**Background**
A hospital moves patients in their beds, and two people push each bed. It wants a hospital bed towing robot: a battery-driven unit that hooks onto the end of a bed, so that one porter can move it. We expect to build 100 a year.

**Goals**
- Move a bed and patient of 300 kg at 4 km/h on the level, up ramps of 5% and over 10 mm sills.
- One porter steers it from wherever the way is visible, including the bed's far end.
- Twenty transfers of 250 m on one charge.
- Stop within 1.2 m from full speed, also down the ramp, and hold there. The stop function meets performance level d.
- With a flat battery, staff can push the bed on for an hour and unhook the unit by hand.

**Constraints**
- Bed: 2.1 m long, on 125 mm castors. The far pair is locked straight ahead in transport; the near pair stands 300 mm inside the end board's outer face.
- End board: 25 to 50 mm thick, top edge 850 to 870 mm above the floor.
- End rail: 40 mm tube, round or square, its middle 58 mm inside the board's outer face, its underside 370 to 400 mm above the floor and free over the middle 350 mm.
- Hooked on, it adds at most 250 mm to the bed's length, because of the lifts.
- Parked, it fits a bay 450 mm wide and 500 mm deep, and stands on a 10° slope, as is asked of mobile medical equipment.
- Mass at most 35 kg. Push handle 850 to 1,100 mm high when hooked on.
- Indoor use, wiped daily with disinfectant; no leads outside the housing.
- Cost to make: at most €6,000.

## Design

**What the ramp asks of a light unit**

Bed, patient and unit weigh about 330 kg. A 5% ramp takes 330 × 9.81 × 0.05 = 162 N, and rolling drag at 2% another 65 N: about 230 N. Starting there at 0.3 m/s² takes about 330 N.

A 35 kg unit presses on the floor with only 343 N, so that start needs a friction of 0.96. Ballast breaks the mass limit. Lifting the bed's end off its castors would put about 1,500 N on a very short machine. I borrow a little of the bed's weight instead: two hooks push up under the end rail with about 420 N. With the unit's own 294 N, the wheels carry 714 N, and the start needs 0.46.

**Springs between lift and hooks**

The drive axle stands 0.4 m from the bed's near castors, so a ramp's end shifts it by 0.4 × 5% = 20 mm against the bed. A rigid hook would unload either wheels or castors. Two 2.8 N/mm springs, fitted 45 mm shorter than free and pressed 34 mm further, give 2 × 2.8 × 79 = 442 N. A 20 mm shift changes that by 112 N, and lies within the springs' travel of 34 mm each way. At a ramp's crest it leaves the wheels 602 N, and the start needs 0.55.

The lift travels 150 mm on two hardened 12 mm rods. Its motor gives 0.8 N m, or 0.88 N m behind 38:42 gears. A Tr14x3 screw at 33% efficiency makes that about 600 N, against 455 N for springs and beam. The screw locks itself, so the lift has no brake.

**Steering a bed whose far castors are locked**

Fixed drive wheels at this end would scrub against the locked pair. The drive must swivel. A single wheel needs a steering motor strong enough to twist a loaded tyre. Two wheels, 176 mm apart on a free bogie, turn it by their speed difference. That takes two drives as well, but equal ones: both sides share their pieces, which keeps the cost down.

The bogie's kingpin runs in two 6005 bearings. Pushed by hand it can turn any number of times, so a slip ring carries the leads, not a cable loop. A 1:1 gear pair reports the angle. The axle also rocks ±4.2° in a yoke: one wheel on a 10 mm sill needs 3.3°.

**The wheel drives**

Each 0.34 N m motor works through a 25:1 planetary reducer inside the wheel. With losses, that is 8 N m rated and 16 N m peak. On 125 mm wheels the pair pulls 256 N continuously and 512 N briefly. At 4,500 rpm the wheels turn at 180 rpm, 4.2 km/h.

Starting against a 10 mm sill, the drive wheels need 714 N × 34 mm = 24 N m, about 29 with the bed's drag, of 32 available. A 0.5 N m spring-applied brake on each motor gives 12.5 N m at the wheel, 400 N for the pair.

**Keeping it upright on two wheels**

The pull acts at the floor and the saddles hold at about 0.42 m, so the unit wants to pitch. A jaw and a cheek on the end board stop it. Towing is the worst case, since the hooks' 420 N bear 0.155 m ahead of the axle: (512 × 0.42 + 420 × 0.155) / 0.42 = 667 N. The jaw's carriage slides on two rods, so that the board can rise and fall with the springs.

The handle's tubes carry this force down to the body. Two tubes of 19 × 2.5 mm see 667 N × 0.36 m / 950 mm³ = 253 MPa. I estimate 370 MPa for a 10 mm sill at full speed, which mild steel would not survive. The handle is therefore hardened chrome-molybdenum tube that yields at 750 MPa.

**Leaning back on castors**

Unhooked, the unit leans back 13° onto two rigid castors. Upright, these hang 20 mm clear of the floor, above a 10 mm sill. The lean brings the mass centre about 40 mm behind the axle. Castors set 30 mm further back would cut the lean to under 10° and bring the mass centre forward again, so it would tip forward sooner.

**Control, stops and a flat battery**

A radio pendant with joystick and enabling switch lets the porter walk anywhere. A separate safety link, rated PL d, opens its relays 0.1 s after the pendant falls silent; this cuts the drives and closes the brakes without the processor. The third position of the deck's key switch opens the brakes from a reserve battery, for up to two hours. A hand crank through the deck lowers the hooks.

**Making a hundred a year**

No piece needs its own mould or casting pattern. A pair of pendant moulds at perhaps €15,000 would add €150 to each unit in the first year, so case and lid are printed in nylon.

- Base tray (4 mm) and side frames (3 mm) are laser-cut, folded steel, tabbed and welded. The skin's plates and covers are aluminium sheet with 3.8 mm holes for M3 screws, to absorb bending and welding errors.
- Beams, yoke, hooks and axle housing are milled aluminium; foot beam, lift beam and bridge each get their seats in one set-up, to keep the lift in line.
- Kingpin, rotor shafts, hubs and motor housings are turned.
- Motors, brakes, reducers, lead screw, slip ring, castors and electronics modules are bought.

**Leads**

Seen from above, no lead leaves the body's outline. Each drive has one hybrid lead, which loops under the tray to a connector beside the yoke. The charging inlet sits on the base tray, so the front plate comes off with nothing attached.

**Assembly and service**

The frame is welded and coated first. Electrics, foot beam and rods go in, then the bogie from below, the wheel drives and the castors. Lift and springs follow down the rods, then bridge, top beam, cap and handle. Hooks, battery, covers and clamp box come last. Battery and electronics are reached from behind and above, with the covers and the deck off.

**Check against the brief**

- 300 kg, 4 km/h, 5%: met on paper when dry; 230 N against 256 N rated. On a wet crest the wheels may slip at the start, and the springs would have to press harder: to be tested.
- 10 mm sills: met on paper when rolling, to be tested. The bed's castors cross on momentum, about 15 J a pair of 230 J. Missed from rest: with castors against the sill the bed needs up to about 1,000 N, which the unit lacks, and its own wheels need a friction of about 0.8 at the sill's edge. The operating manual asks for a run-up: 0.3 m at the rated pull brings (256 − 65) × 0.3 = 57 J, to be tested. The hospital must still say whether that will do.
- One porter, free position: met by the pendant.
- Range: 5 km × 65 N = 90 Wh, about 175 Wh with losses and electronics, of 307 Wh. To be tested.
- Stopping: to be tested. I expect about 0.75 m down the ramp, plus 0.12 m in the safety link's 0.1 s and the brakes' own delay. It needs a friction of 0.56, at a crest 0.66, which a wet floor may not give. The test includes a wet ramp, and the controller must hold the downhill speed to what the friction found there stops within 1.2 m; that limit isn't in the model yet. Holding: met, 400 N against 162 N.
- PL d: safety link rated so; the whole chain is to be assessed.
- Flat battery: met; the brakes draw about 0.5 A of 1.5 Ah, for up to two hours, and the crank lowers the hooks.
- Bed fit: met; boards of 20 to 60 mm, top edges up to 873 mm, rail undersides up to 436 mm, hooks 276 mm across.
- Added length: met, 220 mm. Bay: met as drawn, 403 × 447 mm; the anti-tip feet must keep within 450 × 500 mm. Handle: met, 967 mm.
- Mass: about 30 kg without feet, yoke cover and slot strips, to be weighed with them.
- 10° slope: missed. It tips at about 8.5°; 10° needs a mass centre below 227 mm, and I estimate 270. It must get anti-tip feet in front and behind that stand on the floor when it is parked, the rear ones taking the load off the castors; how they fold away for docking is to be worked out. With its back downhill, the mass centre lies 40 + 270 × tan 10° = 88 mm behind the axle, past the unbraked castors at 85 mm, and on these it would roll away.
- Leads: missed under the tray, where the drives' leads loop in the open; met elsewhere. A cover on the yoke must enclose loops and connectors. It can turn inside the wheels' circle, but the connectors clear the rocking motor housings by less than 4 mm, so its fit there is to be worked out. Wiping: to be tested. The skin is coated or stainless, and the grip and the pendant's pads are closed-cell silicone with a smooth skin, since open foam would soak up the disinfectant. But hooks, clamp plate and the clamp's side bars are bare aluminium and must be anodised, the jaw arm is only blackened and must be plated, and the hook slots are open: a roll-up strip above each hook must close them.
- €6,000: not costed; quotes must be in before release. The shared drive pieces and the absence of moulds serve it.

Other weak spots:
- Because it tips easily, the unit drives at only 0.5 km/h unhooked.
- More than about 14 kg on its free hooks tips it forward, so the front feet must reach out below the hooks' tips.
- The saddles hold sideways by friction, and a side pull of 130 N unloads one of them, so the controller limits it to 120 N. A stop with the bogie turned across can still slip them a centimetre or two; linings with more grip are to be worked out.
- The hook slots are open above the hooks, so the lift runs only while its switch is held.
- The lift's power stage runs near its temperature limit if held at full current, and needs better cooling.

The model below still lacks the anti-tip feet, the cover on the yoke, the strips above the hooks, the finish on the clamp's and hooks' unprotected metal, the downhill speed limit, saddle linings with more grip and better cooling for the lift's power stage. I won't release it until they are in place and tested, and the tests named above are passed.

design.py (build123d, millimetres) builds the pieces and their assembly, and ends with product, the parts list, where each made piece names the folder of its shop programs. Its other words: bodies: what moves as one, the first standing still; joins: how the copies of a body hold; joints: a tree, each at 0 in the pose drawn; stops: copies that meet at the end of a range; couples: gears, screws, belts and cables; rolls: how it runs on the floor; springs: their two ends; cables: drawn only; order: each copy with the way it comes from, and how far; show: about six seconds of the product at work; along: threaded on before the wire is fixed; yearly: how many are made in a year; spec: the ratings, loads, sizes and flows of such a product; drives: what moves each axis; tools: tool points with their payload; unit: two parts of one bought reducer or screw. Part 1 of 4:

FILE: design.py
"""Hospital bed towing robot: an upright body on a swivelling two-wheel drive, with lifting hooks and a board clamp."""
from functools import cache
from math import acos, asin, atan, cos, degrees, dist, hypot, pi, radians, sin, tan
from typing import NamedTuple

from build123d import *


# Sizes hold for the unit standing upright: x toward the bed, y to the left, z from the floor, the kingpin on the z axis.
SIDES = (1, -1)
UP, DOWN, FORE, AFT, LEFT, RIGHT = (0, 0, 1), (0, 0, -1), (1, 0, 0), (-1, 0, 0), (0, 1, 0), (0, -1, 0)

# Skin
FRONT, REAR, HALF = 95, -117, 200
SKIRT_Z, HEM_Z, DECK_Z, TOP_Z = 45, 122, 414, 488
SKIN, FRONT_T, HOLSTER_T, SEAM = 1.5, 2, 2, 0.3  # gauges of the sheets
EDGE_BREAK = 0.3  # on the cut edges of the bent covers that the tumbler can't take; they are brushed by hand
CORNER_R, SKIRT_X = 70, -26
TOWER_X, TOWER_R = 15, 60
RECESS_HALF, RECESS_X = 80, 66
HOLSTER_HALF = 136  # its flanges behind the tower covers
NOTCH_HALF, NOTCH_Z = 92, 143
SLOT_W, SLOT_Z = 20, (234, 469)
INLET_AT, INLET_CUT, BEZEL = (69, 186), (38, 17), 2
PANEL_X, PANEL_Y = (-100, -10), (8, 154)
KEY_AT, STOP_AT, TOGGLE_AT, GAUGE_AT, GAUGE_CUT = (-66, 112), (-78, 36), (-42, 30), (-29, 78), (18, 44)
SWITCH_D, ANTENNA_AT = 16, (-32, 128)  # the standard 16 mm panel hole; the radio's antenna stands outside the metal skin
WALL_X, WALL_Y = FRONT - FRONT_T, HALF - SKIN  # inner faces of the front plate and the covers

# Cover screws
COVER_M, COVER_HOLE = 3, 3.8  # wide holes take up what bending and welding leave
EDGE_X, EDGE_Y = 85, 183
TOP_ROW, TOWER_ROW, DECK_ROW, LOW_ROW = 478, 422, 404, 160
EDGE_SIDE_Z, EDGE_FRONT_Z = (406, 380, 290, 157, 68), (376, 287, LOW_ROW, 64)
SIDE_SCREWS = [(EDGE_X, z) for z in EDGE_SIDE_Z] + [(47, DECK_ROW), (-40, DECK_ROW), (13, 157), (-40, LOW_ROW)]
REAR_Y, NOTCH_Y, TOWER_Y, BROW_Y = (-105, 0, 105), (-99, 0, 99), (96, 126), 118
DECK_SIDE_SCREWS, DECK_REAR_X = [(20, 189), (-36, 189)], -106
CAP_SCREWS, BEAM_SCREWS = [(68, s * 182) for s in SIDES], [(81, s * 94) for s in SIDES]  # those in front of the tubes are black M5
PANEL_SCREWS = [(x, y) for x in (PANEL_X[0] + 9, PANEL_X[1] - 6) for y in (PANEL_Y[0] + 5, PANEL_Y[1] - 5)]

# Frame
BASE_Z, BASE_T, BASE_X = 144, 4, (-107, 81)
FLOOR_Z, LIP_Z, LIP_HALF = BASE_Z + BASE_T, 171, 114
FRAME_T, FRAME_X, FRAME_FOOT_Z = 3, -46, 52
FRAME_Y = WALL_Y - FRAME_T
TAB_X, TAB_W = (-20, 45), 20
RAIL, RAIL_T = 20, 3

# Handle
TUBE_D, TUBE_X, TUBE_Y = 19, 63, 94
TUBE_WALL = 2.5  # chrome-molybdenum tube that yields at 750 MPa: a 10 mm sill at full speed asks 370, one of 20 mm 590
GRIP_X, GRIP_Z, GRIP_D, GRIP_WRAP = -108, 967, 28, 30
BEND_R, LOOP_R = 38, 35  # the loop's corners are 3 tighter, but still wide enough that the tube doesn't tear

# Running gear
WHEEL_D, WHEEL_Y, RIM_D = 125, (70, 106), 107
AXLE_Z = WHEEL_D / 2
CASTOR_D, CASTOR_W, CASTOR_X, CASTOR_Y, CASTOR_Z = 70, 24, -89, 131, 55
CASTOR_TOP, FORK_T, STEM_L = 118, 2.5, 45  # its seat and its M10 stem
FORK_W, RISER_LIP, RISER_PIN_Y = CASTOR_W + 3 + 2 * FORK_T, 4, 14  # the riser straddles the fork and is dowelled to the tray
CASTOR_DROP = AXLE_Z - CASTOR_Z
LEAN = degrees(asin((WHEEL_D - CASTOR_D) / 2 / hypot(CASTOR_X, CASTOR_DROP)) - atan(CASTOR_DROP / -CASTOR_X))

# Wheel drive, by distance from the middle plane
AXLE_HALF, AXLE_R, AXLE_BORE, AXLE_TOP = 30, 41, 62, 104
PAD_UP = AXLE_TOP - AXLE_Z
CASE_D, STATOR_D, STATOR_Y, ROTOR_D = 80, 60, (38, 54), 35
BRAKE_Y, BACK_WALL_Y, SHIELD_Y, REDUCER_Y, FLANGE_Y, OUTPUT_Y = 12, (27, 35), 59, 69, 74, 99
TIE_PCD, BRAKE_PCD, WHEEL_PCD, WHEEL_PILOT, REDUCER_PILOT, WEB_T = 70, 37, 32, 20, 40, 5
LEAD_R, LEAD_D, RATIO = 25.5, 6, 25
LEAD_Z, BRAKE_CAP = AXLE_Z + LEAD_R, 1
ROTOR_BEARING, SCREW_BEARING, SWIVEL_BEARING = (8, 19, 6, 11.5), (10, 26, 8, 15.1), (25, 47, 12, 32)  # 698, 6000, 6005: bore, outside, width, inner ring
THRUST_BEARING = (10, 30, 9, 18.3)  # 7200 B, angular contact
ROTOR_BEARING_Y = (BACK_WALL_Y[1] - ROTOR_BEARING[2], SHIELD_Y)

# Rocker: the axle swings in a yoke, so that both wheels bear alike however the bed holds the unit
YOKE_Z, YOKE_HALF, YOKE_WALL, YOKE_DROP = (106, 114), 26, 8, 14
ROCKER_PIN, ROCKER_BUSH_D, THRUST_D, THRUST_T = (10, 20), 12, 18, 1  # ISO 3547 flanged bush 10 x 12 x 9
YOKE_X = AXLE_R + 0.1 + THRUST_T
YOKE_UP = YOKE_Z[0] - AXLE_Z
ROCKER_END = round(degrees(acos(PAD_UP / hypot(YOKE_HALF, YOKE_UP)) - atan(YOKE_HALF / YOKE_UP)), 1)

# Drive leads: the motors' leave the axle housing at the front, the slip ring's at the rear, and they are plugged together beside the yoke
WINDOW_D, SEAL_T, LEAD_Y = 22, 8, 4.5  # a window passes the second plug beside the first lead
CONNECTOR_D, CONNECTOR_L, CONNECTOR_TAIL, CONNECTOR_NOSE, CONNECTOR_Y = 12, 38, 8, (8, 11), 37
HOLDER_AT, HOLDER_W, HOLDER_FOOT = (31, 21), 10, 2
CONNECTOR_Z = YOKE_Z[1] + HOLDER_FOOT / 2

# Swivel: it turns all round, and a slip ring takes the leads through it
KING_FLANGE_Z, KING_TOP, KING_BORE, KING_PILOT, KING_PCD = 121, 200, 19, 24, 44
SWIVEL_Z, SWIVEL_D, SWIVEL_FLANGE_Z, SWIVEL_PCD = (123, 175), 56, 132, 75
SLIP_D, SLIP_H, SLIP_NECK, SLIP_SCREW_Z, SPOUT_D = 30, 50, 10, 196, 15
MODULE, BACKLASH, HUB_H = 1, 0.1, 8
STEER_TEETH, STEER_Z, STEER_FACE = 44, 177, 6
SENSOR_Y, BRACKET_Z, BRACKET_T = STEER_TEETH * MODULE, 169, 2
BRACKET_SCREWS, MESH_TRAVEL = [(x, 73) for x in (-7, 7)], 2  # the sensor's bracket slides in slots, to set the gears' backlash
GROMMET_Y, GROMMET_Z, GROMMET_D = -40, 230, 20
GROMMET_SCREWS = [(x, GROMMET_Y - 13) for x in (-7, 7)]

# Hooks
HOOK_Y, HOOK_Z, HOOK_TIP, HOOK_W, HOOK_WEB = 129, (250, 315), 180, 18, 8
HOOK_HOLES = [(118, 287, 33), (146, 298, 15)]
PAD_H, PAD_X = 37, 129
PAD_SCREW_X, PAD_SEAT = (146, 166), 13
SADDLE_W, SADDLE_FLOOR, SADDLE_R = 41, 21, 40  # for round and square end rails up to 40; the lips are upright, so that no pull lifts the rail out
SADDLE_X, SADDLE_RUBBER_T, SADDLE_WRAP = (PAD_X + HOOK_TIP) / 2, 2, 48  # rubber on its floor holds along the rail
LIFT = (-12, 138)  # what the slots allow
HOOK_STOP = 100  # the motor raises free hooks no further, 40 short of the slots' upper ends; only a bed lets them follow beyond

# Lift
ROD_X, ROD_Y, ROD_D, ROD_TOP = 53, 156, 12, 476
FOOT_X, FOOT_T, FOOT_END_T, BEAM_HALF, BEAM_STEP = (35, 82), 20, 7, 174, 133  # foot beam and lift beam are thinner beyond the step
INLET_WAY_Y, INLET_WAY_D = 60, 13  # the charging leads pass through the foot beam
FOOT_SCREWS = [(ROD_X, s * y) for s in SIDES for y in (40, 126)]
BUFFER_H, BUFFER_Y = 4, 70
BLOCK_X, BLOCK_W, BLOCK_H, PLAIN_BUSH_D = (33, 78), 40, 15, 14  # ISO 3547 bush 12 x 14 x 15
BEAM_X, BEAM_T, BEAM_END_T = (37, 69), 20, 11
BEAM_Z = FLOOR_Z + FOOT_T + BUFFER_H - LIFT[0]
SCREW_D, LEAD, NUT_D, NUT_FLANGE, NUT_SCREW_Y = 14, 3, 22, 6, 18
SPRING_L, SPRING_D, SPRING_WIRE, SPRING_FREE, SPRING_COILS = 116, 42, 3.4, 161, 8.5  # 2.8 N/mm
PRELOAD, WORKING_PRELOAD = 68, 34  # the springs give 250 N extended, 440 N at the working stroke and 630 N at its end; a ramp of 5% moves them by 20, one of 1:12 by 33
BUSH_D, BUSH_FLANGE = 18, 5.5
SPIGOT_D, SPIGOT_H = 34, 2.5  # guide bush and bush block centre the spring's ends
SPRING_Z = BEAM_Z + BEAM_END_T + BUSH_FLANGE
SPRING_TOP = SPRING_Z + SPRING_L
BLOCK_Z = (BEAM_Z - BLOCK_H, SPRING_TOP - SPIGOT_H)  # one block under each end of the beam, one on each spring
BAR_T = 6
HOOK_X = BLOCK_X[1] + BAR_T
HOOK_BOLT_Z = (HOOK_Z[0] + 10, HOOK_Z[1] - 9)
SHUTTER_T, SHUTTER_W, SHUTTER_SCREW_Z = 8, SLOT_W + 2, (212, 238)  # a black strip under each hook keeps fingers out of the slot, 1 behind the front plate
SHUTTER_Z = (SLOT_Z[0] - LIFT[1] - 4, HOOK_Z[0])
BLOCK_SCREW_Y = (-11, 11)
BLOCK_SCREWS = [(ROD_Y + dy, z + BLOCK_H / 2) for dy in BLOCK_SCREW_Y for z in BLOCK_Z]
BOBBIN_H, BRIDGE_T = 15, 14
BRIDGE_Z = BEAM_Z + BEAM_T + LIFT[1] + BOBBIN_H
PINION_TEETH, GEAR_TEETH, GEAR_FACE = 38, 42, 8
MOTOR_X, MOTOR_Z, MOTOR_PCD, MOTOR_PILOT = ROD_X - MODULE * (PINION_TEETH + GEAR_TEETH) / 2, BRIDGE_Z + 8, 35, 25
GEAR_Z = BRIDGE_Z + BRIDGE_T + 5
TOP_BEAM_T = 18
TOP_BEAM_Z = TOP_Z - SKIN - TOP_BEAM_T
HANGER_D, HANGER_AT, HANGER_SEAT = 14, (43, 92), 6.5  # two hangers hold the bridge under the top beam
TUBE_BORE, TUBE_SHIFT, TUBE_SCREW_Z = TUBE_D + 1, 0.4, 4.5  # the coated tubes drop in freely; screws then press them to the side that the bed's board loads
LOW_PROX_Y, HIGH_PROX_Y, PRELOAD_PROX_Y, PRELOAD_PROX_Z, PROX_T = -56, 60, 40, 6, 7
PROX_SPOT, PROX_EARLY = 21, 2.5  # from a switch's screw to where it senses; how far above its buffers the lift stops
CLIP_Y = 42  # far enough inboard that the loop of the preload switch's lead stays clear of the left spring
DECK_POST_D, DECK_POSTS = 10, [(62.5, s * 45) for s in SIDES]  # they carry the deck's front on the bridge; their screws lie between pendant and holster

# Without power, the key's third position opens the brakes from a reserve battery, and the bed is pushed with the unit on it.
# To undock then, the crank behind the pendant goes through the deck into the lead screw; it turns 25 clear of the bed's board
CRANK_D, CRANK_HEX, CRANK_SOCKET, CRANK_L, CRANK_THROW, CRANK_GRIP, CRANK_BEND, CRANK_HOLE = 6, 5, 8, 105, 15, 30, 7, 11
CRANK_Z, MAGNET, MAGNET_Y, LEAD_SCREW_TOP = 430, (10, 3), (-40, 20), DECK_Z - 4

# Electrics
BATTERY_X, BATTERY_HALF, BATTERY_H, MAT_T = (-106, -30), 90.5, 167, 3
BATTERY_Z, BATTERY_MID = FLOOR_Z + MAT_T, sum(BATTERY_X) / 2
FOAM_T, CUSHION_GAP = 8, 5.5
POST_Y, POST_D, POST_TOP, HOLDER_T = 97, 12, BATTERY_Z + BATTERY_H + CUSHION_GAP, 2
STANDOFF_H = 8
BAY_X, BAY_Y, BAY_Z = -7, WALL_Y - STANDOFF_H, 275  # middle of the driver (right) and of the controller (left)
DRIVER_HOLES = [(u, v) for u in (-54, 54) for v in (-25, 25)]
BOARD_T, BOARD_R, BOARD_HOLE, CONTROLLER = 1.6, 2, 3.2, (130, 70)
CONTROLLER_HOLES = [(u, v) for u in (-60, 60) for v in (-30, 30)]
PLUGS = {"supply": (-48, 28), "coil": (-35, 28), "driver": (-19, 28), "key": (-1, 28), "stop": (19, 28), "toggle": (36, 28), "gauge": (46, 28),
         "reserve": (-41, 4), "receiver": (-23, -5), "antenna": (54, 3),
         "inhibit": (-48, -28), "steering": (-34, -28), "low": (-20, -28), "preload": (-6, -28), "high": (12, -28), "brakes": (31, -28), "lift": (45, -28)}
RESISTOR_AT, RESISTOR_PITCH = (-60, -153), 58
RECEIVER_AT, RECEIVER_PITCH, RESERVE_AT, RESERVE_PITCH = (-62, 153), 58, (-6, 158), 64
FUSE_AT, SMALL_FUSE_AT, FUSE_PITCH, CONTACTOR_AT, CONTACTOR_PITCH = (-14, -116), (-14, 116), 50, (-8, -155), 58

# Board clamp
BOX_X, BOX_Z, BOX_HALF, BOX_SKIN, PLATE_T, RUBBER_T = (40, 92), (788, 932), TUBE_Y - TUBE_D / 2, 1, 3, 3
BOX_SCREW_Z, PLATE_SCREW_Z = (814, 860, 906), (800, 902, 918)
BOARD_PAD_Y, BOARD_PAD_Z, BOARD_PAD_EAR, STRIP_Z = (8.5, 61), (795, 893), (73, 873), (923, 932)
CARRIAGE_Z, ARM_D, JAW_X, JAW_T, JAW_HALF, JAW_Z, LINING_T = 905, 10, 132, 6, 80, (873, 889), 2
ARM_UP, THUMB_UP, THUMB_M, THUMB_L = 8, -3, 6, 75  # the arm guides the jaw, and the thumb screw under it draws the jaw shut
ARM_Z, THUMB_Z = CARRIAGE_Z + ARM_UP, CARRIAGE_Z + THUMB_UP
CHEEK_X, CHEEK_LOW = (89.5, 94), -23  # the board is gripped between jaw and cheek, 1 clear of the pads, so the carriage rides up and down with it
JAW_GAP = JAW_X - CHEEK_X[1] - 2 * LINING_T
REACH = (20 - JAW_GAP, 60 - JAW_GAP)  # for end boards 20 to 60 thick
BAR_X, SIDE_BAR_T, END_BAR_T = (53, BOX_X[1] - PLATE_T), 12, 8
CLAMP_ROD_Y, CLAMP_ROD_D, END_SCREW_Y, LID_SCREW_AT = 22, 8, 42, (70, 55)
CARRIAGE_H, CARRIAGE_HALF, NOSE_X, NOSE_HALF, NOSE_Z = 36, 44, 112, 8, (-9, 17)
KEY_PIN_X, ARM_TAIL, THUMB_NUT, NECK_HALF = 100, 60, 16, 15
HEAD_D, HEAD_T, JAW_M = 18, 5, 6  # the steel jaw is screwed to the arm's head, which stays shut under 18 N m: a firm hand on the thumb screw
JAW_BUSH_D, JAW_BUSH_L = 10, 12  # ISO 3547 bush 8 x 10 x 12
PLUG_L, PLUG_SQUEEZE = 12, 0.4
JAW_DROP = BOX_Z[1] - BOX_Z[0] - 2 * (BOX_SKIN + END_BAR_T) - CARRIAGE_H

# Pendant
PENDANT, PENDANT_X, LID_H, CASE_R = (46, 149), 36, 12, 8
CASE_H, CASE_WALL = 77, 2.5
LID_SCREWS = [(x, y) for x in (-16.5, 16.5) for y in (-68, 68)]
RADIO, RADIO_DROP, RADIO_HOLES = (36, 116), 20, [(x, y) for x in (-13, 13) for y in (-53, 53)]  # the board hangs face down under the lid
RADIO_PLUGS = {"joystick": (0, -42), "stop": (8, -30), "enable": (-7, -30), "cells": (0, -20), "transmitter": (-10, -15)}
TRANSMITTER, TRANSMITTER_Z = (22, 7, 36), 8  # on the left end wall
STICK_SCREWS, STICK_DROP = [(x, y) for x in (-14, 14) for y in (-14, 14)], 5
PENDANT_STOP_AT, ENABLE_AT, DRAWER_AT, DRAWER_CUT, DRAWER_DEPTH = (42, 22), (-42, 22), (0, 16), (50, 15), 28  # in its rear wall

# Metric threads
PITCH = {3: 0.5, 4: 0.7, 5: 0.8, 6: 1, 8: 1.25, 10: 1.5}
CLEARANCE = {3: 3.4, 4: 4.5, 5: 5.5, 6: 6.6, 8: 9, 10: 11}
CORE = {3: 2.5, 4: 3.3, 5: 4.2, 6: 5, 8: 6.8}
LEAD_IN, SEAT_GRIP, SEAT_PLAY, DOWEL_GRIP = 0.4, 0.01, 0.01, 0.03  # one ring of each bearing is tight (N7, k5), and the other slides (H7, g6)
BOND_PLAY = 0.02  # a sliding seat for retaining compound
ON_BASE = (Align.CENTER, Align.CENTER, Align.MIN)


# ---------------------------------------------------------------- features

class Bore(NamedTuple):
    """A hole from a face. kind: plain, tap, fit (reamed or bored) or recess (flat-bottomed). sink: its mouth's diameter."""
    kind: str
    at: tuple
    way: tuple
    d: float
    depth: float
    through: bool = True
    sink: float = 0
    tap: int = 0
    thread: float = 0


def plain(at, way, d, depth, sink=0):
    return Bore("plain", at, way, d, depth, sink=sink)


def clear(at, way, m, depth, sunk=False):
    return plain(at, way, CLEARANCE[m], depth, sink=round(2.24 * m, 2) if sunk else 0)


def tapped(at, way, m, thread, through=False, depth=None):
    return Bore("tap", at, way, CORE[m], depth or (thread if through else thread + 2 * PITCH[m]), through, tap=m, thread=thread)


def fit(at, way, d, depth, through=True):
    return Bore("fit", at, way, d, depth, through, sink=d + 2 * LEAD_IN)


def recess(at, way, d, depth):
    return Bore("recess", at, way, d, depth, False)


def drill(holes):
    for hole in holes:
        with Locations(Plane(hole.at, z_dir=hole.way)):
            if hole.tap:
                Cylinder(hole.tap / 2, hole.thread, align=ON_BASE, mode=Mode.SUBTRACT)
            if hole.depth > hole.thread:
                Cylinder(hole.d / 2, hole.depth, align=ON_BASE, mode=Mode.SUBTRACT)
            if hole.sink:
                Cone(hole.sink / 2, hole.d / 2, (hole.sink - hole.d) / 2, align=ON_BASE, mode=Mode.SUBTRACT)


def circle_of(count, pcd, start=0):
    return [(pcd / 2 * cos(radians(a)), pcd / 2 * sin(radians(a))) for a in (start + k * 360 / count for k in range(count))]


def rounded_corner(before, corner, after, r):
    """Start, middle and end of the arc that rounds a corner."""
    a, b = (before - corner).normalized(), (after - corner).normalized()
    half = acos(a.dot(b)) / 2
    return corner + a * r / tan(half), corner + (a + b).normalized() * r * (1 / sin(half) - 1), corner + b * r / tan(half)


def outline(corners, plane=Plane.XY):
    """A face through corners (u, v) or (u, v, radius)."""
    points, arcs, edges = [Vector(c[0], c[1]) for c in corners], [], []
    for k, c in enumerate(corners):
        around = points[k - 1], points[k], points[(k + 1) % len(points)]
        arcs.append(rounded_corner(*around, c[2]) if len(c) > 2 and c[2] else (points[k],))
    for arc, following in zip(arcs, arcs[1:] + arcs[:1]):
        if len(arc) == 3:
            edges.append(Edge.make_three_point_arc(*arc))
        if (following[0] - arc[-1]).length > 1e-6:
            edges.append(Edge.make_line(arc[-1], following[0]))
    return plane * Face(Wire(edges))


def both_sides(corners):
    """The left half of an outline (u, y), and its mirror image."""
    return [*corners, *((c[0], -c[1], *c[2:]) for c in reversed(corners))]


def rectangle(u, v, r=0):
    return [(u[0], v[0], r), (u[1], v[0], r), (u[1], v[1], r), (u[0], v[1], r)]


def about(middle, size):
    return middle - size / 2, middle + size / 2


def opening(middle, size, play=0.4, r=0):
    return rectangle(about(middle[0], size[0] + play), about(middle[1], size[1] + play), r)


def strip(path, t, r):
    """The section of a sheet t thick that lies left of the path, with square bends of inner radius r (or the point's own)."""
    near, far = [], []
    for k, p in enumerate(path):
        ways = [(Vector(*b[:2]) - Vector(*a[:2])).normalized() for a, b in zip(path[max(k - 1, 0):k + 1], path[max(k, 1):k + 2])]
        shift = sum((Vector(-w.Y, w.X) * t for w in ways), Vector())
        inner = p[2] if len(p) > 2 else r
        radii = (0, 0) if len(ways) == 1 else (inner + t, inner) if ways[0].cross(ways[1]).Z > 0 else (inner, inner + t)
        near.append((p[0], p[1], radii[0]))
        far.append((p[0] + shift.X, p[1] + shift.Y, radii[1]))
    return near + far[::-1]


def prism(corners, axis, span, mode=Mode.ADD):
    """Extrudes an outline along X (drawn in y, z), Y (x, z) or Z (x, y) over a span."""
    plane, way = {"X": (Plane.YZ, FORE), "Y": (Plane.XZ, LEFT), "Z": (Plane.XY, UP)}[axis]
    low, high = sorted(span)
    extrude(outline(corners, plane.shift_origin((0, 0, 0))).translate(Vector(way) * low), high - low, dir=way, mode=mode)


def block(x, y, z, r=0, mode=Mode.ADD):
    prism(rectangle(x, y, r), "Z", z, mode)


def pin(d, at, way, length, mode=Mode.ADD):
    with Locations(Plane(at, z_dir=way)):
        Cylinder(d / 2, length, align=ON_BASE, mode=mode)


def steps(outside, inside=(), edge=0.5):
    """The half section (r, z) of a turned piece from rows (diameter, from, to), with its edges chamfered."""
    inside = inside or [(0, outside[0][1], outside[-1][2])]
    ring = [(d / 2, z) for d, *span in outside for z in span] + [(d / 2, z) for d, *span in inside for z in span][::-1]
    section = []
    for before, corner, after in zip(ring[-1:] + ring, ring, ring[1:] + ring[:1]):
        a, b = Vector(*before) - Vector(*corner), Vector(*after) - Vector(*corner)
        size = min(edge, round(0.35 * min(a.length, b.length), 1))
        if corner[0] and size >= 0.3 and b.cross(a).Z > 0:
            section += [(corner[0] + w.normalized().X * size, corner[1] + w.normalized().Y * size) for w in (a, b)]
        else:
            section.append(corner)
    return section


def turn(section, mode=Mode.ADD):
    revolve(outline(section, Plane.XZ), Axis.Z, mode=mode)


def flat(radius, span, way=1):
    """A flat on a shaft along z, on its +x (or -x) side."""
    block((way * radius, way * (radius + 5)), (-10, 10), span, mode=Mode.SUBTRACT)


def tooth_ring(teeth):
    """The face of an involute spur gear, 20 degrees, with a tooth on the x axis."""
    pitch_r = MODULE * teeth / 2
    base_r, root_r, tip_r = pitch_r * cos(radians(20)), pitch_r - 1.25 * MODULE, pitch_r + MODULE
    involute = lambda r: tan(acos(min(base_r / r, 1))) - acos(min(base_r / r, 1))
    half = lambda r: (pi * MODULE / 2 - BACKLASH) / (2 * pitch_r) + involute(pitch_r) - involute(r)
    spot = lambda r, angle: Vector(r * cos(angle), r * sin(angle))
    edges = []
    for k in range(teeth):
        middle, following = 2 * pi * k / teeth, 2 * pi * (k + 1) / teeth
        rising, falling = ([spot(r, middle + s * half(r)) for r in (root_r, pitch_r, tip_r)] for s in (-1, 1))
        edges += [Edge.make_three_point_arc(*rising), Edge.make_line(rising[2], falling[2]), Edge.make_three_point_arc(*falling[::-1]),
                  Edge.make_line(falling[0], spot(root_r, following - half(root_r)))]
    return Face(Wire(edges))


def track(corners, radii):
    """A centre line through corners in space, each rounded."""
    points, edges = [Vector(p) for p in corners], []
    start = points[0]
    for k, r in enumerate(radii, 1):
        arc = rounded_corner(*points[k - 1:k + 2], r)
        edges += [Edge.make_line(start, arc[0]), Edge.make_three_point_arc(*arc)]
        start = arc[2]
    return Wire([*edges, Edge.make_line(start, points[-1])])


def sheet(corners, t, holes=(), windows=()):
    """A flat piece on z = 0."""
    with BuildPart() as part:
        prism(corners, "Z", (0, t))
        for window in windows:
            prism(window, "Z", (0, t), Mode.SUBTRACT)
        drill(holes)
    return part.part


def brushed(cover):
    """A bent sheet with the rims of its two faces broken."""
    with BuildPart() as part:
        add(cover)
        skins, left = [], list(part.faces())
        while left:
            skin = [left.pop()]
            for face in skin:
                smooth = [f for f in left for e in face.edges() if e in f.edges() and f.normal_at(e @ 0.5).dot(face.normal_at(e @ 0.5)) > 0.99]
                skin += smooth
                left = [f for f in left if f not in smooth]
            skins.append(skin)
        *_, inside, outside = sorted(skins, key=lambda skin: sum(f.area for f in skin))
        rim = [e for face in inside + outside for e in face.outer_wire().edges()]
        chamfer([e for e in rim if rim.count(e) == 1], EDGE_BREAK)
    return part.part


def turned(section, holes=()):
    with BuildPart() as part:
        turn(section)
        drill(holes)
    return part.part


# ---------------------------------------------------------------- skin

FRONT_SCREWS = [(s * EDGE_Y, z) for s in SIDES for z in EDGE_FRONT_Z] + [(y, LOW_ROW) for y in NOTCH_Y] + [(s * BROW_Y, TOP_ROW) for s in SIDES]
REAR_SCREWS = [(y, z) for y in REAR_Y for z in (DECK_ROW, LOW_ROW)]
DECK_SCREWS = [(x, s * y) for s in SIDES for x, y in DECK_SIDE_SCREWS] + [(DECK_REAR_X, y) for y in REAR_Y] + DECK_POSTS


def make_front_plate():
    """Drawn in y and z."""
    half = [(NOTCH_HALF, NOTCH_Z, 3), (NOTCH_HALF, SKIRT_Z, 3), (HALF, SKIRT_Z, 3), (HALF, TOP_Z, 1)]
    slots = [rectangle(about(s * HOOK_Y, SLOT_W), SLOT_Z, 2) for s in SIDES]
    inlet = opening(INLET_AT, INLET_CUT, 2 * BEZEL + 1.5, 2)
    screws = FRONT_SCREWS + [(s * EDGE_Y, TOP_ROW) for s in SIDES]
    return sheet(half + [(-y, z, r) for y, z, r in reversed(half)], FRONT_T, [plain((*p, 0), UP, COVER_HOLE, FRONT_T) for p in screws], [*slots, inlet])


def rolled_body_cover():
    edge = WALL_X - SEAM
    with BuildPart() as part:
        prism(strip(both_sides([(edge, HALF), (REAR, HALF)]), SKIN, CORNER_R - SKIN), "Z", (HEM_Z, DECK_Z))
        for s in SIDES:
            skirt = [(edge, SKIRT_Z, 3), (edge, HEM_Z + 5), (SKIRT_X - 16, HEM_Z + 5), (SKIRT_X - 16, HEM_Z), (SKIRT_X - 4, HEM_Z, 8), (SKIRT_X + 3, SKIRT_Z, 8)]
            prism(skirt, "Y", (s * WALL_Y, s * HALF))
            drill([plain((x, s * HALF, z), (0, -s, 0), COVER_HOLE, SKIN) for x, z in SIDE_SCREWS])
        drill([plain((REAR, y, z), FORE, COVER_HOLE, SKIN) for y, z in REAR_SCREWS])
    return part.part


def make_body_cover():
    return brushed(rolled_body_cover())


def mirrored(left):
    with BuildPart() as part:
        add(left)
        mirror(about=Plane.XZ, mode=Mode.REPLACE)
    return part.part


@cache
def make_left_tower_cover():
    with BuildPart() as part:
        prism(strip([(WALL_X - SEAM, HALF), (TOWER_X, HALF), (TOWER_X, RECESS_HALF)], SKIN, TOWER_R - SKIN), "Z", (DECK_Z + SEAM, TOP_Z))
        for z in (TOWER_ROW, TOP_ROW):
            drill([plain((EDGE_X, HALF, z), RIGHT, COVER_HOLE, SKIN), *(plain((TOWER_X, y, z), FORE, COVER_HOLE, SKIN) for y in TOWER_Y)])
    return part.part


def make_right_tower_cover():
    return mirrored(make_left_tower_cover())


HOLSTER_X = TOWER_X + SKIN
HOLSTER_NUTS, CLINCH_D = [(s * y, TOWER_ROW) for s in SIDES for y in TOWER_Y], 4.2


def make_holster():
    """The recess between the towers, which takes the pendant."""
    with BuildPart() as part:
        path = both_sides([(HOLSTER_X, HOLSTER_HALF), (HOLSTER_X, RECESS_HALF), (RECESS_X, RECESS_HALF)])
        prism(strip(path, HOLSTER_T, HOLSTER_T), "Z", (DECK_Z, TOP_Z - SKIN))
        drill([*(plain((HOLSTER_X, *p), FORE, CLINCH_D, HOLSTER_T) for p in HOLSTER_NUTS),
               *(plain((HOLSTER_X, s * y, TOP_ROW), FORE, COVER_HOLE, HOLSTER_T) for s in SIDES for y in TOWER_Y),
               *(plain((RECESS_X, y, CRANK_Z), FORE, MAGNET[0] + 0.3, HOLSTER_T) for y in MAGNET_Y)])
    return part.part


def make_holster_pad():
    """Drawn in x and z. The pendant squeezes it by a third."""
    return sheet(rectangle((HOLSTER_X + 4, RECESS_X - 2), (DECK_Z + 2, TOP_Z - 2), 1), FOAM_T)


def make_deck():
    inset, inner = SKIN + SEAM, RECESS_HALF + HOLSTER_T + 1
    tower = [(RECESS_X + 4, inner, 2), (TOWER_X + 6, inner, 2), (TOWER_X + 6, HALF - 8, 36), (58, HALF - 8, 1), (58, HALF - inset, 1)]
    hatch = rectangle((PANEL_X[0] + 6, PANEL_X[1] - 6), (PANEL_Y[0] + 11, PANEL_Y[1] - 11), 3)
    holes = [*(plain((*p, 0), UP, COVER_HOLE, SKIN) for p in DECK_SCREWS), *(plain((*p, 0), UP, CLINCH_D, SKIN) for p in PANEL_SCREWS),
             plain((ROD_X, 0, 0), UP, CRANK_HOLE, SKIN)]
    return sheet(both_sides([*tower, (REAR + inset, HALF - inset, CORNER_R - inset)]), SKIN, holes, [hatch])


def make_top_cap():
    inset = SKIN + SEAM
    half = [(WALL_X - SEAM, HALF - inset, 1), (TOWER_X + inset, HALF - inset, TOWER_R - inset), (TOWER_X + inset, RECESS_HALF, 1), (RECESS_X, RECESS_HALF, 2)]
    holes = [*(plain((*p, 0), UP, COVER_HOLE, SKIN) for p in CAP_SCREWS), *(clear((*p, 0), UP, 5, SKIN) for p in BEAM_SCREWS),
             *(plain((TUBE_X, s * TUBE_Y, 0), UP, TUBE_D + 2, SKIN) for s in SIDES)]
    return sheet(both_sides(half), SKIN, holes)


PANEL_HOLES = (KEY_AT, STOP_AT, TOGGLE_AT, ANTENNA_AT)


def make_control_panel():
    holes = [*(clear((*p, 0), UP, 3, SKIN) for p in PANEL_SCREWS), *(plain((*p, 0), UP, SWITCH_D + 0.3, SKIN) for p in PANEL_HOLES)]
    return sheet(rectangle(PANEL_X, PANEL_Y, 3), SKIN, holes, [opening(GAUGE_AT, GAUGE_CUT)])


# ---------------------------------------------------------------- frame

CASTORS = [(CASTOR_X, s * CASTOR_Y) for s in SIDES]
RISER_PINS = [(x, y + s * RISER_PIN_Y) for x, y in CASTORS for s in SIDES]
SWIVEL_SCREWS = circle_of(2, SWIVEL_PCD, 60) + circle_of(2, SWIVEL_PCD, 120)
FUSE_SCREWS = [(x, y) for middle, y in (FUSE_AT, SMALL_FUSE_AT) for x in about(middle, FUSE_PITCH)]
CONTACTOR_SCREWS = [(x, CONTACTOR_AT[1]) for x in about(CONTACTOR_AT[0], CONTACTOR_PITCH)]
RESISTOR_SCREWS = [(RESISTOR_AT[0], y) for y in about(RESISTOR_AT[1], RESISTOR_PITCH)]
RECEIVER_SCREWS = [(RECEIVER_AT[0], y) for y in about(RECEIVER_AT[1], RECEIVER_PITCH)]
RESERVE_SCREWS = [(x, RESERVE_AT[1]) for x in about(RESERVE_AT[0], RESERVE_PITCH)]
UNIT_SCREWS = FUSE_SCREWS + CONTACTOR_SCREWS + RESISTOR_SCREWS + RECEIVER_SCREWS + RESERVE_SCREWS
POSTS, RODS = [(BATTERY_MID, s * POST_Y) for s in SIDES], [(ROD_X, s * ROD_Y) for s in SIDES]
BASE_TAPS = [*(tapped((*p, FLOOR_Z), DOWN, 4, BASE_T, True) for p in BRACKET_SCREWS + GROMMET_SCREWS + UNIT_SCREWS),
             *(tapped((WALL_X, y, LOW_ROW), AFT, COVER_M, BASE_T, True) for y in NOTCH_Y),
             *(tapped((REAR + SKIN, y, LOW_ROW), FORE, COVER_M, BASE_T, True) for y in REAR_Y)]


def make_base_tray():
    """A tab on its front lip carries the charging inlet, so that no lead hangs on the front plate."""
    tab_y, tab_top, front_lip = about(INLET_AT[0], INLET_CUT[0] + 16), INLET_AT[1] + INLET_CUT[1] / 2 + 8, (WALL_X - BASE_T, WALL_X)
    with BuildPart() as part:
        prism(both_sides([(BASE_X[1], FRAME_Y, 2), (BASE_X[0], FRAME_Y, 57)]), "Z", (BASE_Z, FLOOR_Z))
        lips = [(REAR + SKIN, LIP_Z), (REAR + SKIN, BASE_Z), (WALL_X, BASE_Z), (WALL_X, LIP_Z)]
        prism(strip(lips, BASE_T, BASE_T), "Y", (-LIP_HALF, LIP_HALF))
        prism([(tab_y[0], LIP_Z), (tab_y[1], LIP_Z), (tab_y[1], tab_top, 4), (tab_y[0], tab_top, 4)], "X", front_lip)
        prism(opening(INLET_AT, INLET_CUT), "X", front_lip, Mode.SUBTRACT)
        for x in TAB_X:
            block(about(x, TAB_W), (-WALL_Y + 0.5, WALL_Y - 0.5), (BASE_Z, FLOOR_Z))
        drill([plain((0, 0, BASE_Z), UP, SWIVEL_D + 0.3, BASE_T), *BASE_TAPS])
        drill([clear((*p, BASE_Z), UP, 6, BASE_T) for p in SWIVEL_SCREWS + FOOT_SCREWS + POSTS + RODS])
        drill([*(clear((*p, BASE_Z), UP, 10, BASE_T) for p in CASTORS), *(plain((*p, BASE_Z), UP, 4.3, BASE_T) for p in RISER_PINS)])
    return part.part


def frame_taps(s):
    return [*(tapped((x, s * WALL_Y, z), (0, -s, 0), COVER_M, FRAME_T, True) for x, z in SIDE_SCREWS + [(EDGE_X, TOWER_ROW)]),
            *(tapped((WALL_X, s * EDGE_Y, z), AFT, COVER_M, FRAME_T, True) for z in EDGE_FRONT_Z),
            *(tapped((x, s * y, DECK_Z - SKIN), DOWN, COVER_M, FRAME_T, True) for x, y in DECK_SIDE_SCREWS),
            plain((EDGE_X, s * WALL_Y, TOP_ROW), (0, -s, 0), COVER_HOLE, FRAME_T), plain((WALL_X, s * EDGE_Y, TOP_ROW), AFT, COVER_HOLE, FRAME_T)]


def side_frame(s, standoffs, standoff_d):
    """A web with a flange for the front plate and one for the deck."""
    top, shelf, ear = TOP_Z - SKIN, DECK_Z - SKIN, 76
    web = (s * FRAME_Y, s * WALL_Y)
    with BuildPart() as part:
        prism([(ear + 4, FRAME_FOOT_Z), (ear + 4, top), (ear, top), (ear, shelf - 8, 2), (FRAME_X, shelf - 8), (FRAME_X, BASE_Z - 10, 4),
               (56, BASE_Z - 10, 10), (70, FRAME_FOOT_Z, 4)], "Y", web)
        post = strip([(WALL_X, BEAM_HALF + 4), (WALL_X, WALL_Y), (ear + 2, WALL_Y)], FRAME_T, FRAME_T)
        prism([(x, s * y, r) for x, y, r in post], "Z", (FRAME_FOOT_Z, top))
        ledge = strip([(WALL_Y, shelf - 12), (WALL_Y, shelf), (179, shelf)], FRAME_T, FRAME_T)
        prism([(s * y, z, r) for y, z, r in ledge], "X", (FRAME_X, 56))
        for x in TAB_X:
            prism(rectangle(about(x, TAB_W + 0.4), (BASE_Z - 0.2, FLOOR_Z + 0.2)), "Y", web, Mode.SUBTRACT)
        prism(rectangle((-28, 60), (350, 388), 10), "Y", web, Mode.SUBTRACT)
        drill([*frame_taps(s), *(plain((BAY_X + v, s * WALL_Y, BAY_Z + u), (0, -s, 0), standoff_d, FRAME_T) for u, v in standoffs)])
    return part.part


def make_left_frame():
    return side_frame(1, CONTROLLER_HOLES, 4.2)


def make_right_frame():
    return side_frame(-1, DRIVER_HOLES, 7.1)


RAIL_TAPS = [hole for y in REAR_Y for hole in (tapped((0, y, DECK_Z - SKIN - DECK_ROW), FORE, COVER_M, RAIL_T, True),
                                               tapped((DECK_REAR_X - REAR - SKIN, y, 0), UP, COVER_M, RAIL_T, True))]


def make_rear_rail():
    """Angle 20 x 20 x 3, its heel on the y axis."""
    with BuildPart() as part:
        prism([(0, 0), (RAIL, 0), (RAIL, RAIL_T), (RAIL_T, RAIL_T), (RAIL_T, RAIL), (0, RAIL)], "Y", (-LIP_HALF, LIP_HALF))
        drill(RAIL_TAPS)
    return part.part


# ---------------------------------------------------------------- handle

HANDLE_CORNERS = [(TUBE_X, TUBE_Y, FLOOR_Z), (TUBE_X, TUBE_Y, GRIP_Z), (GRIP_X, TUBE_Y, GRIP_Z)]
HANDLE_CORNERS += [(x, -y, z) for x, y, z in reversed(HANDLE_CORNERS)]
HANDLE_RADII = (BEND_R, LOOP_R, LOOP_R, BEND_R)
HANDLE_HOLES = [hole for s in SIDES for hole in (clear((TUBE_X - TUBE_D / 2, s * TUBE_Y, FLOOR_Z + FOOT_T / 2), FORE, 5, TUBE_D),
                                                 *(clear((TUBE_X, s * (TUBE_Y + TUBE_D / 2), z), (0, -s, 0), 4, TUBE_D) for z in BOX_SCREW_Z))]


def hose(path, outside, inside):
    with BuildSketch(Plane(path @ 0, z_dir=path % 0)) as ring:
        Circle(outside / 2)
        Circle(inside / 2, mode=Mode.SUBTRACT)
    sweep(ring.sketch, path)


def make_handle():
    with BuildPart() as part:
        hose(track(HANDLE_CORNERS, HANDLE_RADII), TUBE_D, TUBE_D - 2 * TUBE_WALL)
        drill(HANDLE_HOLES)
    return part.part


def make_grip():
    """A silicone sleeve that reaches into both bends."""
    straight = TUBE_Y - LOOP_R
    bend = lambda s, angle: Vector(GRIP_X + LOOP_R * (1 - cos(radians(angle))), s * (straight + LOOP_R * sin(radians(angle))), GRIP_Z)
    path = Wire([Edge.make_three_point_arc(bend(1, GRIP_WRAP), bend(1, GRIP_WRAP / 2), bend(1, 0)), Edge.make_line(bend(1, 0), bend(-1, 0)),
                 Edge.make_three_point_arc(bend(-1, 0), bend(-1, GRIP_WRAP / 2), bend(-1, GRIP_WRAP))])
    with BuildPart() as part:
        hose(path, GRIP_D, TUBE_D)
    return part.part


# ---------------------------------------------------------------- wheel drive: z along the axle from the middle plane, x up

TIES, BRAKE_SCREWS, WHEEL_SCREWS, KING_SCREWS = circle_of(4, TIE_PCD, 45), circle_of(3, BRAKE_PCD, 60), circle_of(6, WHEEL_PCD), circle_of(4, KING_PCD, 45)
AXLE_WALL = AXLE_R - AXLE_BORE / 2
AXLE_HOLES = [fit((0, 0, AXLE_HALF), DOWN, AXLE_BORE, 2 * AXLE_HALF), *(tapped((*p, s * AXLE_HALF), (0, 0, -s), 4, 13) for s in SIDES for p in TIES),
              plain((PAD_UP, 0, 0), AFT, 25, AXLE_WALL + 4, sink=27), *(plain((LEAD_R, s * AXLE_R, 0), (0, -s, 0), WINDOW_D, AXLE_R, sink=WINDOW_D + 1) for s in SIDES),
              *(fit((0, s * AXLE_R, 0), (0, -s, 0), ROCKER_PIN[0] - DOWEL_GRIP, AXLE_WALL + 1) for s in SIDES)]


def make_axle_housing():
    with BuildPart() as part:
        prism(both_sides([(PAD_UP, AXLE_R, 8), (-AXLE_R, AXLE_R, AXLE_R)]), "Z", (-AXLE_HALF, AXLE_HALF))
        drill(AXLE_HOLES)
    return part.part


MOTOR_HOUSING = steps([(AXLE_BORE - 0.04, BACK_WALL_Y[0], AXLE_HALF), (CASE_D, AXLE_HALF, SHIELD_Y)],
                      [(15, BACK_WALL_Y[0], ROTOR_BEARING_Y[0]), (ROTOR_BEARING[1] + BOND_PLAY, ROTOR_BEARING_Y[0], BACK_WALL_Y[1]),
                       (STATOR_D - 2, BACK_WALL_Y[1], STATOR_Y[0]), (STATOR_D, STATOR_Y[0], SHIELD_Y)], LEAD_IN)
BACK_WALL_T = BACK_WALL_Y[1] - BACK_WALL_Y[0]
MOTOR_HOUSING_HOLES = [*(clear((*p, AXLE_HALF), UP, 4, SHIELD_Y - AXLE_HALF) for p in TIES), plain((LEAD_R, 0, BACK_WALL_Y[0]), UP, LEAD_D + 0.5, BACK_WALL_T, sink=LEAD_D + 1.5),
                       *(tapped((*p, BACK_WALL_Y[0]), UP, 3, BACK_WALL_T, True) for p in BRAKE_SCREWS)]


def make_motor_housing():
    """The rotor's rear bearing slides into its seat, so no force passes through the balls; the lead's plug is fitted once the motor is built."""
    return turned(MOTOR_HOUSING, MOTOR_HOUSING_HOLES)


WAVE_H = 0.6
WAVE_Y = SHIELD_Y + ROTOR_BEARING[2]
SEAT_END = WAVE_Y + WAVE_H
END_SHIELD = steps([(STATOR_D - 0.04, SHIELD_Y - 2, SHIELD_Y), (CASE_D, SHIELD_Y, REDUCER_Y - 3), (RIM_D + 3, REDUCER_Y - 3, REDUCER_Y)],
                   [(STATOR_D - 4, SHIELD_Y - 2, SHIELD_Y), (ROTOR_BEARING[1] + SEAT_PLAY, SHIELD_Y, SEAT_END), (15, SEAT_END, REDUCER_Y - 2),
                    (REDUCER_PILOT, REDUCER_Y - 2, REDUCER_Y)], LEAD_IN)
END_SHIELD_HOLES = [clear((*p, REDUCER_Y), DOWN, 4, REDUCER_Y - SHIELD_Y) for p in TIES]


def make_end_shield():
    """Its wide flange closes the open side of the wheel; its bearing floats against a wave washer."""
    return turned(END_SHIELD, END_SHIELD_HOLES)


SHAFT_Y, BRAKE_END, SUN_Y = (BRAKE_Y + BRAKE_CAP + 1, 79), BACK_WALL_Y[0] - 1, WAVE_Y + 1
ROTOR_JOURNAL = ROTOR_BEARING[0] + 0.005  # k5
ROTOR_SHAFT = steps([(6.96, SHAFT_Y[0], BRAKE_END + 1), (ROTOR_JOURNAL, BRAKE_END + 1, BACK_WALL_Y[1]), (11.4, BACK_WALL_Y[1], STATOR_Y[0]),
                     (9.96, STATOR_Y[0], SHIELD_Y), (ROTOR_JOURNAL, SHIELD_Y, SUN_Y), (5.96, SUN_Y, SHAFT_Y[1])], edge=0.3)
SHAFT_FLATS = [(3, (SHAFT_Y[0], BRAKE_END + 0.5)), (2.5, (SUN_Y + 1, SHAFT_Y[1]))]


def make_rotor_shaft():
    """Flats drive the brake's hub and the reducer's sun."""
    with BuildPart() as part:
        turn(ROTOR_SHAFT)
        for radius, span in SHAFT_FLATS:
            flat(radius, span)
    return part.part


WEB_Y = OUTPUT_Y + WEB_T
WHEEL_HUB = steps([(RIM_D, *WHEEL_Y), (RIM_D + 4, WHEEL_Y[1], WHEEL_Y[1] + 2)],
                  [(RIM_D - 10, WHEEL_Y[0], OUTPUT_Y), (WHEEL_PILOT, OUTPUT_Y, WEB_Y), (RIM_D - 14, WEB_Y, WHEEL_Y[1] + 2)])
WHEEL_HUB_HOLES = [clear((*p, WEB_Y), DOWN, 5, WEB_T, sunk=True) for p in WHEEL_SCREWS]


def make_wheel_hub():
    return turned(WHEEL_HUB, WHEEL_HUB_HOLES)


def make_tyre():
    seat = RIM_D / 2 + 0.05
    return turned([(seat, WHEEL_Y[0]), (WHEEL_D / 2, WHEEL_Y[0], 5), (WHEEL_D / 2, WHEEL_Y[1], 5), (seat, WHEEL_Y[1])])

def make_stator():
    low, high = STATOR_Y
    return turned(steps([(44, low - 2.5, low), (STATOR_D - 0.04, low, high), (53, high, high + 2.5)], [(ROTOR_D + 1, low - 2.5, high + 2.5)]))


def make_rotor():
    return turned(steps([(ROTOR_D, *STATOR_Y)], [(10, *STATOR_Y)], 0.3))


def make_brake():
    """Its cap covers hub and shaft end, so nothing turns beside the leads."""
    cap = BRAKE_Y + BRAKE_CAP
    with BuildPart() as part:
        turn(steps([(44, BRAKE_Y, BACK_WALL_Y[0])], [(0, BRAKE_Y, cap), (14, cap, 21.5), (31, 21.5, 24.5), (14, 24.5, BACK_WALL_Y[0])]))
        drill([clear((*p, BRAKE_Y), UP, 3, BACK_WALL_Y[0] - BRAKE_Y) for p in BRAKE_SCREWS])
    return part.part


def d_bore(d, radius, span):
    """A bore along z for a shaft with a flat."""
    with BuildSketch(Plane.XY.offset(span[0])) as hole:
        Circle(d / 2)
        with Locations((radius + d / 2, 0)):
            Rectangle(d, d, mode=Mode.SUBTRACT)
    extrude(hole.sketch, span[1] - span[0], mode=Mode.SUBTRACT)


def make_brake_disc():
    with BuildPart() as part:
        turn(steps([(13, SHAFT_Y[0], 22), (30, 22, 24), (13, 24, BRAKE_END)], edge=0))
        d_bore(7, SHAFT_FLATS[0][0] + 0.03, (SHAFT_Y[0], BRAKE_END))
    return part.part


def make_reducer():
    with BuildPart() as part:
        turn(steps([(REDUCER_PILOT - 0.04, REDUCER_Y - 1.8, REDUCER_Y), (CASE_D, REDUCER_Y, FLANGE_Y), (60, FLANGE_Y, OUTPUT_Y - 2)],
                   [(14.1, REDUCER_Y - 1.8, 72), (22.1, 72, 82), (50.1, 82, 90), (44.1, 90, OUTPUT_Y - 2)], 0.3))
        drill([clear((*p, FLANGE_Y), DOWN, 4, FLANGE_Y - REDUCER_Y) for p in TIES])
    return part.part


def make_reducer_input():
    with BuildPart() as part:
        turn(steps([(14, SUN_Y + 1.5, 72.1), (22, 72.1, 81.9)], edge=0))
        d_bore(6, SHAFT_FLATS[1][0] + 0.03, (SUN_Y, SHAFT_Y[1] + 1))
    return part.part


OUTPUT_TAPS = [tapped((*p, OUTPUT_Y), DOWN, 5, 9) for p in WHEEL_SCREWS]


def make_reducer_output():
    return turned(steps([(50, 82.1, 89.9), (44, 89.9, OUTPUT_Y), (WHEEL_PILOT - 0.04, OUTPUT_Y, WEB_Y)]), OUTPUT_TAPS)


# ---------------------------------------------------------------- swivel and castors

YOKE_OUT = YOKE_X + YOKE_WALL
YOKE_WEB, HOLDER_SCREWS = YOKE_Z[1] - YOKE_Z[0], [(k * HOLDER_AT[0], s * HOLDER_AT[1]) for s in SIDES for k in SIDES]
YOKE_HOLES = [fit((0, 0, YOKE_Z[1]), DOWN, KING_PILOT, YOKE_WEB), fit((YOKE_OUT, 0, AXLE_Z), AFT, ROCKER_BUSH_D, 2 * YOKE_OUT),
              *(clear((*p, YOKE_Z[0]), UP, 6, YOKE_WEB, sunk=True) for p in KING_SCREWS), *(tapped((*p, YOKE_Z[1]), DOWN, 4, YOKE_WEB, True) for p in HOLDER_SCREWS),
              *(plain((s * YOKE_OUT, 0, LEAD_Z), (-s, 0, 0), WINDOW_D + 2, YOKE_WALL + 0.5, sink=WINDOW_D + 3) for s in SIDES)]


def make_yoke():
    """Straddles the axle housing fore and aft; the housing's top meets its web at the ends of the swing."""
    low = AXLE_Z - YOKE_DROP
    half = [(YOKE_OUT, YOKE_Z[1], 10), (YOKE_OUT, low, 4), (YOKE_X, low, 1), (YOKE_X, YOKE_Z[0], 6.2)]
    with BuildPart() as part:
        prism(half + [(-x, z, r) for x, z, r in reversed(half)], "Y", (-YOKE_HALF, YOKE_HALF))
        drill(YOKE_HOLES)
    return part.part


def make_rocker_bush():
    """Its flange lies under z = 0 and takes the wheels' pull."""
    return turned(steps([(THRUST_D, -THRUST_T, 0), (ROCKER_BUSH_D + 0.04, 0, YOKE_WALL)], [(ROCKER_PIN[0] + 0.05, -THRUST_T, YOKE_WALL)], 0.3))


def make_lead_seal():
    """A slit rubber insert for two leads; it closes a window of the axle housing and takes their pull."""
    with BuildPart() as part:
        turn(steps([(WINDOW_D + 1.8, -SEAL_T, 0)]))
        drill([plain((0, s * LEAD_Y, 0), DOWN, LEAD_D, SEAL_T) for s in SIDES])
    return part.part


def connector_half():
    """From the face where the two halves meet, on z = 0, to its strain relief."""
    turn(steps([(CONNECTOR_D, 0, CONNECTOR_L), (LEAD_D + 3, CONNECTOR_L, CONNECTOR_L + CONNECTOR_TAIL)]))


def make_drive_plug():
    """The flat on its nose is its key."""
    d, length = CONNECTOR_NOSE
    with BuildPart() as part:
        connector_half()
        pin(d - 0.1, (0, 0, 0), DOWN, length - 0.5)
        flat(d / 2 - 1.05, (-length, 0))
    return part.part


def make_drive_socket():
    d, length = CONNECTOR_NOSE
    with BuildPart() as part:
        connector_half()
        d_bore(d, d / 2 - 1, (0, length))
    return part.part


def make_connector_clip():
    """Its foot on z = 0 with its screw on the z axis; its jaws open toward +y."""
    reach, middle = CONNECTOR_Y - HOLDER_AT[1], HOLDER_FOOT / 2
    with BuildPart() as part:
        block(about(0, HOLDER_W), (-5, reach), (0, HOLDER_FOOT), 2)
        pin(CONNECTOR_D + 3, (-HOLDER_W / 2, reach, middle), FORE, HOLDER_W)
        pin(CONNECTOR_D, (-HOLDER_W / 2, reach, middle), FORE, HOLDER_W, Mode.SUBTRACT)
        block(about(0, HOLDER_W), (reach, reach + CONNECTOR_D), about(middle, CONNECTOR_D - 1.2), mode=Mode.SUBTRACT)
        drill([clear((0, 0, 0), UP, 4, HOLDER_FOOT)])
    return part.part


CLIP_GROOVE = (23.9, SWIVEL_Z[1], SWIVEL_Z[1] + 1.3)  # DIN 471, shaft 25
KING_PILOT_Z = YOKE_Z[1] - 3
KINGPIN = steps([(KING_PILOT - 0.04, KING_PILOT_Z, YOKE_Z[1]), (58, YOKE_Z[1], KING_FLANGE_Z), (31, KING_FLANGE_Z, SWIVEL_Z[0]),
                 (SWIVEL_BEARING[0] - SEAT_PLAY, SWIVEL_Z[0], CLIP_GROOVE[2]), (SWIVEL_BEARING[0] - 0.04, CLIP_GROOVE[2], KING_TOP)],
                [(KING_BORE, KING_PILOT_Z, KING_TOP)])
KINGPIN_HOLES = [*(tapped((*p, YOKE_Z[1]), UP, 6, KING_FLANGE_Z - YOKE_Z[1], True) for p in KING_SCREWS),
                 tapped((SWIVEL_BEARING[0] / 2, 0, SLIP_SCREW_Z), AFT, 4, (SWIVEL_BEARING[0] - KING_BORE) / 2 + 0.5, True)]


def make_kingpin():
    with BuildPart() as part:
        turn(KINGPIN)
        turn(rectangle((CLIP_GROOVE[0] / 2, SWIVEL_BEARING[0]), CLIP_GROOVE[1:]), Mode.SUBTRACT)
        drill(KINGPIN_HOLES)
    return part.part


SWIVEL_SEATS = (SWIVEL_Z[0] + SWIVEL_BEARING[2], SWIVEL_Z[1] - SWIVEL_BEARING[2])
SWIVEL_HOUSING = steps([(SWIVEL_D, SWIVEL_Z[0], SWIVEL_FLANGE_Z), (90, SWIVEL_FLANGE_Z, BASE_Z), (SWIVEL_D, BASE_Z, SWIVEL_Z[1])],
                       [(SWIVEL_BEARING[1] - SEAT_GRIP, SWIVEL_Z[0], SWIVEL_SEATS[0]), (42, *SWIVEL_SEATS),
                        (SWIVEL_BEARING[1] - SEAT_GRIP, SWIVEL_SEATS[1], SWIVEL_Z[1])])
SWIVEL_HOLES = [tapped((*p, BASE_Z), DOWN, 6, BASE_Z - SWIVEL_FLANGE_Z, True) for p in SWIVEL_SCREWS]
SPACER_BORE = SWIVEL_BEARING[0] + 0.3
SWIVEL_SPACER = steps([(31, *SWIVEL_SEATS)], [(SPACER_BORE, *SWIVEL_SEATS)])


def make_swivel_housing():
    return turned(SWIVEL_HOUSING, SWIVEL_HOLES)


def make_swivel_spacer():
    """Stands between the inner rings."""
    return turned(SWIVEL_SPACER)


def make_slip_ring():
    """The kingpin's top on z = 0. The spout that its leads leave by keeps it from turning."""
    with BuildPart() as part:
        pin(SPOUT_D, (0, 0, GROMMET_Z - KING_TOP), RIGHT, 6 - GROMMET_Y)
        turn(steps([(SLIP_D, 2, SLIP_H)]))
        turn(steps([(22.1, 2, 5.9), (24.1, 5.9, 44.1)], edge=0), Mode.SUBTRACT)
    return part.part


def make_slip_ring_rotor():
    return turned(steps([(KING_BORE - 0.06, -SLIP_NECK, 0), (22, 0, 6), (24, 6, 44)]))


def make_circlip():
    with BuildPart() as part:
        turn(rectangle((CLIP_GROOVE[0] / 2, 15.5), (0, 1.2)))
        block((-20, 0), (-2, 2), (0, 1.2), mode=Mode.SUBTRACT)
    return part.part


class Gear(NamedTuple):
    """A spur gear: its teeth from z = 0, its hub above them with a set screw along x."""
    teeth: int
    face: float
    hub: float
    bore: float

    @property
    def blank(self):
        top = self.face + HUB_H
        return steps([(MODULE * (self.teeth + 2), 0, self.face), (self.hub, self.face, top)], [(self.bore, 0, top)], 0.3)

    @property
    def holes(self):
        return [tapped((self.hub / 2, 0, self.face + HUB_H / 2), AFT, 4, (self.hub - self.bore) / 2 + 1.2, True)]


KING_GEAR, SENSOR_GEAR = Gear(STEER_TEETH, STEER_FACE, 36, SWIVEL_BEARING[0]), Gear(STEER_TEETH, STEER_FACE, 18, 6)
LIFT_PINION, LIFT_GEAR = Gear(PINION_TEETH, GEAR_FACE, 20, 8), Gear(GEAR_TEETH, GEAR_FACE, 22, SCREW_BEARING[0])


def spur_gear(gear):
    with BuildPart() as part:
        extrude(tooth_ring(gear.teeth), gear.face, dir=UP)
        pin(gear.hub, (0, 0, gear.face), UP, HUB_H)
        turn(gear.blank, Mode.INTERSECT)
        drill(gear.holes)
    return part.part


def make_kingpin_gear():
    return spur_gear(KING_GEAR)


def make_sensor_gear():
    return spur_gear(SENSOR_GEAR)


def make_sensor_bracket():
    """It is pushed into mesh on a 0.1 shim between the teeth, and then screwed down."""
    with BuildPart() as part:
        path = [(SENSOR_Y - 13, BRACKET_Z - BRACKET_T), (SENSOR_Y + 15, BRACKET_Z - BRACKET_T), (SENSOR_Y + 15, FLOOR_Z), (SENSOR_Y + 37, FLOOR_Z)]
        prism(strip(path, BRACKET_T, BRACKET_T), "X", (-14, 14))
        drill([plain((0, SENSOR_Y, BRACKET_Z), DOWN, 10.2, BRACKET_T)])
        with BuildSketch(Plane.XY.offset(FLOOR_Z)):
            with Locations(*BRACKET_SCREWS):
                SlotCenterToCenter(MESH_TRAVEL, CLEARANCE[4], rotation=90)
        extrude(amount=BRACKET_T, mode=Mode.SUBTRACT)
    return part.part
